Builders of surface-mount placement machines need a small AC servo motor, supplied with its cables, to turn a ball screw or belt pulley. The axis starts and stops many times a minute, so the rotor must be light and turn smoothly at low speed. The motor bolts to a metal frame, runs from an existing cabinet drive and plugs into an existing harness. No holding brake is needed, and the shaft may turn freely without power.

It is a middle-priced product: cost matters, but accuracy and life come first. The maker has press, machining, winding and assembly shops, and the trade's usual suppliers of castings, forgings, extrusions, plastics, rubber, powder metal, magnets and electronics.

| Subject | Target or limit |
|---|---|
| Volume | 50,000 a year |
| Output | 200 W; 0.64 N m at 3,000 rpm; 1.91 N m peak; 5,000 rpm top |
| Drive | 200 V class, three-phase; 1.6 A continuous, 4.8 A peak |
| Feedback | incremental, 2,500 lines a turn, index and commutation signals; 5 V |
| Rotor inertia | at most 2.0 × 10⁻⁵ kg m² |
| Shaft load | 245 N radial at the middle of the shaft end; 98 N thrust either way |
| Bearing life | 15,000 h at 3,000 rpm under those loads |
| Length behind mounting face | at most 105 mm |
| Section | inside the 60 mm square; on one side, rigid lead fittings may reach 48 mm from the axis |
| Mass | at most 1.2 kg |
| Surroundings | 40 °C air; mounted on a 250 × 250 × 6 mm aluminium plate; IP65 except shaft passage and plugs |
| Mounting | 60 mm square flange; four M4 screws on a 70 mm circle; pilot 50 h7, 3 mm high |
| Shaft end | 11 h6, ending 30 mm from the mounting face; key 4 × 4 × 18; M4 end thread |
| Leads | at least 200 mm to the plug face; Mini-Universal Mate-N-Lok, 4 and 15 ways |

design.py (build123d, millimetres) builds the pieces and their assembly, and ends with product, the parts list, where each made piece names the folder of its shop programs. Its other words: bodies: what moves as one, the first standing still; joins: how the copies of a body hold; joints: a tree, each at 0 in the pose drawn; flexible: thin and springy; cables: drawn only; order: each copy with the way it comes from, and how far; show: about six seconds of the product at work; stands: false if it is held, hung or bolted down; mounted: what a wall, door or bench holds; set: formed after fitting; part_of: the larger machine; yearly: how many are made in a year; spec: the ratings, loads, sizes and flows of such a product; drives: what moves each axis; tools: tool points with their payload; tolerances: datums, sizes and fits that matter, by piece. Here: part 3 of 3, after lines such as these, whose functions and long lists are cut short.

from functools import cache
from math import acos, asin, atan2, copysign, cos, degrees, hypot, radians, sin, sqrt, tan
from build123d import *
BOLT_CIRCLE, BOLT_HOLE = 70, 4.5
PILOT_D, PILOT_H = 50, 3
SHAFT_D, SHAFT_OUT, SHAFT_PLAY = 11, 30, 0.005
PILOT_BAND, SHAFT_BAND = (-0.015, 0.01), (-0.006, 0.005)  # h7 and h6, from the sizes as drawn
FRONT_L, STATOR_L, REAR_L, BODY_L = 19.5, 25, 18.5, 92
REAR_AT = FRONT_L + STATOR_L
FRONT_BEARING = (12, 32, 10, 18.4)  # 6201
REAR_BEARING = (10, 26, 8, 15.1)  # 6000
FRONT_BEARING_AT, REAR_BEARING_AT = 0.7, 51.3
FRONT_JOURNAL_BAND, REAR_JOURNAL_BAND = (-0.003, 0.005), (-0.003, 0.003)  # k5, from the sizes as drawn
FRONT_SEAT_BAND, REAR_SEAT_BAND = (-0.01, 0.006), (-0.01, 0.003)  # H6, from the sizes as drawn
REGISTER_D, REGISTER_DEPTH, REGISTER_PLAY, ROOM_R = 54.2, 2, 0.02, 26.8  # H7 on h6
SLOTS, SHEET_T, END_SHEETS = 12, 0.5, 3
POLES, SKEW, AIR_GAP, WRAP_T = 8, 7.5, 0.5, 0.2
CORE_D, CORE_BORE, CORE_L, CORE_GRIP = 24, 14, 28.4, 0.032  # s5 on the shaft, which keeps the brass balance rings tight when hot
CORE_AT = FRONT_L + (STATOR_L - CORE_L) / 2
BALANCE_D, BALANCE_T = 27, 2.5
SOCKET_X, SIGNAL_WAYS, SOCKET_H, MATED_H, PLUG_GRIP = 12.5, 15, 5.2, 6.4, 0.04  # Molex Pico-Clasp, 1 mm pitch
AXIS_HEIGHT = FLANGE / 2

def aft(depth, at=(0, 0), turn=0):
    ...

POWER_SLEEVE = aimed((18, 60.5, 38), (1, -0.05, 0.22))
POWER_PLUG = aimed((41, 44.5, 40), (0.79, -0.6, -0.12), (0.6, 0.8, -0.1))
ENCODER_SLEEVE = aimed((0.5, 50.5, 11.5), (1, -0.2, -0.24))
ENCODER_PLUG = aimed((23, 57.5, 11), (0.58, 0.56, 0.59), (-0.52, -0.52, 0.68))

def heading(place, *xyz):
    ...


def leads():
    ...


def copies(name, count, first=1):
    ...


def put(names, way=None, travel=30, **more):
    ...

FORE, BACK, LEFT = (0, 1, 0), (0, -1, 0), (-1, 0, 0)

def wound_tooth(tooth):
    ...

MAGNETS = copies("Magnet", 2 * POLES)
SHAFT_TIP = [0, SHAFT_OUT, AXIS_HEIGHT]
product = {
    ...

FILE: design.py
    # Motor rail: U, V, W from the servo drive's 200 V class bridge, 1.6 A rated and 4.8 A peak, by the power plug (9 A) and 0.5 mm2 cores to the motor plug (5 A), connection ring and coils.
    # Earth: the fourth core, from the power plug to its own lug and screw in the rear bracket; the spring pin and the bare, bolted faces carry it on to stack and front bracket.
    # Encoder rail: 5 V, 150 mA from the drive, by the encoder plug, lead and signal plug to the main board, and on by the pin socket and header to the detector board.
    # Signals: A, B, Z, U, V, W from the detector through two line drivers, as RS-422 pairs to the drive's encoder input; the fifteenth way is the screen.
    # The leads' cores, the inner plugs and sockets and the emitter are rated for 105 C or more
    # There is no brake, fan or fuse: the drive limits the current. The stop button belongs to the host machine, whose contactor cuts the drive's supply.
    # The pairs are drawn untwisted, the screen as a core, and no core inside its sheath
    "cables": leads(),
    "order": [
        put("Front bracket-1"),
        put(["Front bearing outer ring-1", "Front bearing inner ring-1"], BACK),
        put("Retaining ring-1", BACK),
        {"group": "rotor", "steps": [
            put("Shaft-1"), put("Balance ring-1", BACK, 70),
            {"group": "core", "steps": [put("Rotor core-1"), put("Rotor core-2", BACK, 10)]},
            put("@core", BACK, 70),
            # The magnets are bonded between the ribs, and magnetised once they are wrapped
            *[put(magnet, heading(aft(0, turn=k // POLES * SKEW + k * 360 / POLES), 1, 0, 0), 10) for k, magnet in enumerate(MAGNETS)],
            put("Balance ring-2", BACK, 40), put("Magnet wrap-1", in_place="wound"),
            put(["Rear bearing inner ring-1", "Rear bearing outer ring-1"], BACK)]},
        put("@rotor", BACK, 60),
        {"group": "stator", "steps": [
            wound_tooth(0), put("@tooth 1"),
            *[step for tooth in range(1, SLOTS) for step in (wound_tooth(tooth), put(f"@tooth {tooth + 1}", BACK, 45))],
            {"group": "ring", "steps": [put("Connection ring-1"), put("Motor socket-1", BACK, 10)]},
            put("@ring", BACK, 10),
            put("Stator resin-1", in_place="poured"),
            put("Stator coat-1", in_place="poured"),  # sprayed on and cured
            # On a mandrel in its bore, both spigots are now ground true, and the shoulders bare and 25 apart within 0.03; the shoulders' stock is not drawn
            put("Stator dowel-1", BACK, 35)]},
        put("@stator", BACK, 70),  # the liquid gasket on both its faces is not drawn
        # Grease holds shim and wave washer in their seat until the bearing meets them
        # The earth lug comes in through gasket and window while the bracket lies open; the motor plug waits outside until the bracket is bolted
        {"group": "rear end", "steps": [
            put("Rear bracket-1"), put("Hood gasket-1", LEFT), put("Earth lug-1", FORE), put("Earth washer-1", FORE), put("Earth screw-1", FORE), put("Shim-1", FORE), put("Wave washer-1", FORE)]},
        put("@rear end", BACK, 40),
        put(copies("Tie bolt", 4), FORE, 60),
        put("Motor plug-1", LEFT), put("Power bush-1", LEFT), put("Lead ferrule-1", LEFT), put("Power hood-1", LEFT), put(copies("Hood screw", 2), LEFT),
        put("Encoder base-1", BACK),
        {"group": "detector", "steps": [put("Detector board-1"), put("Pin header-1", BACK, 10)]},
        put("@detector", BACK), put(copies("Base screw", 4), BACK),
        put("Hub shim-1", BACK), put("Disc hub-1", BACK), put("Hub screw-1", BACK),
        # The disc is centred on the motor's own running shaft: on wet UV adhesive it is pushed under a camera until its track runs true within 0.005, turned to the poles, and cured
        put("Code disc-1", BACK),
        put("Dust ring-1", BACK),
        {"group": "main board", "steps": [put("Main board-1"), put("Signal socket-1", BACK, 10), put("Pin socket-1", FORE, 10), put("Emitter-1", FORE, 10)]},
        put("@main board", BACK), put(copies("Board screw", 2), BACK), put("Signal plug-1", BACK),
        put("Cover gasket-1", BACK), put("Encoder cover-1", BACK, 40), put(copies("Cover screw", 4), BACK, 40),
        put("Encoder bush-1", LEFT), put("Cable plate-1", LEFT), put(copies("Plate screw", 4), LEFT),
        put(["Nameplate-1", "Warning label-1"], (0, 0, 1)), put("Key-1", (0, 0, 1)),
        # The sleeves are threaded over the leads and shrunk, and the contacts crimped on before they enter their plugs
        put("Power sleeve-1", heading(POWER_SLEEVE, 0, 0, 1), 10), put("Encoder sleeve-1", heading(ENCODER_SLEEVE, 0, 0, 1), 10),
        {"group": "power plug", "steps": [put("Power plug-1"), put(copies("Contact", 4), heading(POWER_PLUG, 0, 0, -1), 25)]},
        put("@power plug", (0, 0, 1)),
        {"group": "encoder plug", "steps": [put("Encoder plug-1"), put(copies("Contact", SIGNAL_WAYS, 5), heading(ENCODER_PLUG, 0, 0, -1), 25)]},
        put("@encoder plug", heading(ENCODER_PLUG, 0, 0, 1)),
    ],
    "show": [{"move": {"shaft": 90}, "seconds": 0.7}, {"move": {"shaft": 180}, "seconds": 0.7}, {"move": {"shaft": 1260}, "seconds": 2.6, "steady": True}, {"move": {"shaft": 0}, "seconds": 2}],

    # The mounting interface, the press fits on the shaft, the bearing seats and the stator's registers
    "tolerances": {
        "Shaft": {"features": [{"at": [SHAFT_D / 2, 0, -SHAFT_OUT / 2], "size": list(SHAFT_BAND)},
                               {"at": [FRONT_BEARING[0] / 2, 0, FRONT_BEARING_AT + FRONT_BEARING[2] / 2], "size": list(FRONT_JOURNAL_BAND)},
                               {"at": [CORE_BORE / 2, 0, CORE_AT + CORE_L / 2], "size": "js5"},
                               {"at": [REAR_BEARING[0] / 2, 0, REAR_BEARING_AT + REAR_BEARING[2] / 2], "size": list(REAR_JOURNAL_BAND)}]},
        "Balance ring": {"features": [{"at": [CORE_BORE / 2, 0, BALANCE_T / 2], "size": "H6"}]},
        "Front bracket": {"features": [{"at": [PILOT_D / 2, 0, -PILOT_H / 2], "size": list(PILOT_BAND)},
                                       {"at": [FRONT_BEARING[1] / 2, 0, FRONT_BEARING_AT + FRONT_BEARING[2] / 2], "size": list(FRONT_SEAT_BAND)},
                                       {"at": [REGISTER_D / 2, 0, FRONT_L - REGISTER_DEPTH / 2], "size": "H7"}]},
        "Rear bracket": {"features": [{"at": [REAR_BEARING[1] / 2, 0, REAR_BEARING_AT + REAR_BEARING[2] / 2 - REAR_AT], "size": list(REAR_SEAT_BAND)},
                                      {"at": [REGISTER_D / 2, 0, REGISTER_DEPTH / 2], "size": "H7"}]},
    },
    "stands": False,
    "mounted": ["Front bracket-1"],
    "part_of": "surface-mount placement machine",
    "spec": {
        "grams": 1000,
        "volts": 200,  # the class of the drive that feeds it; the motor never meets the mains itself
        "ip": 65,  # but for the shaft's passage and the plugs
        "watts": 200,  # at the shaft
        "mates": [["Front bracket-1", f"PCD {BOLT_CIRCLE}"]],
        "loads": [{"on": "Shaft-1", "newtons": 245, "way": [0, 0, -1], "at": [0, SHAFT_OUT / 2, AXIS_HEIGHT]},
                  {"on": "Shaft-1", "newtons": 98, "way": list(BACK), "at": SHAFT_TIP},
                  {"joint": "shaft", "newton_metres": 1.91}],
    },
}
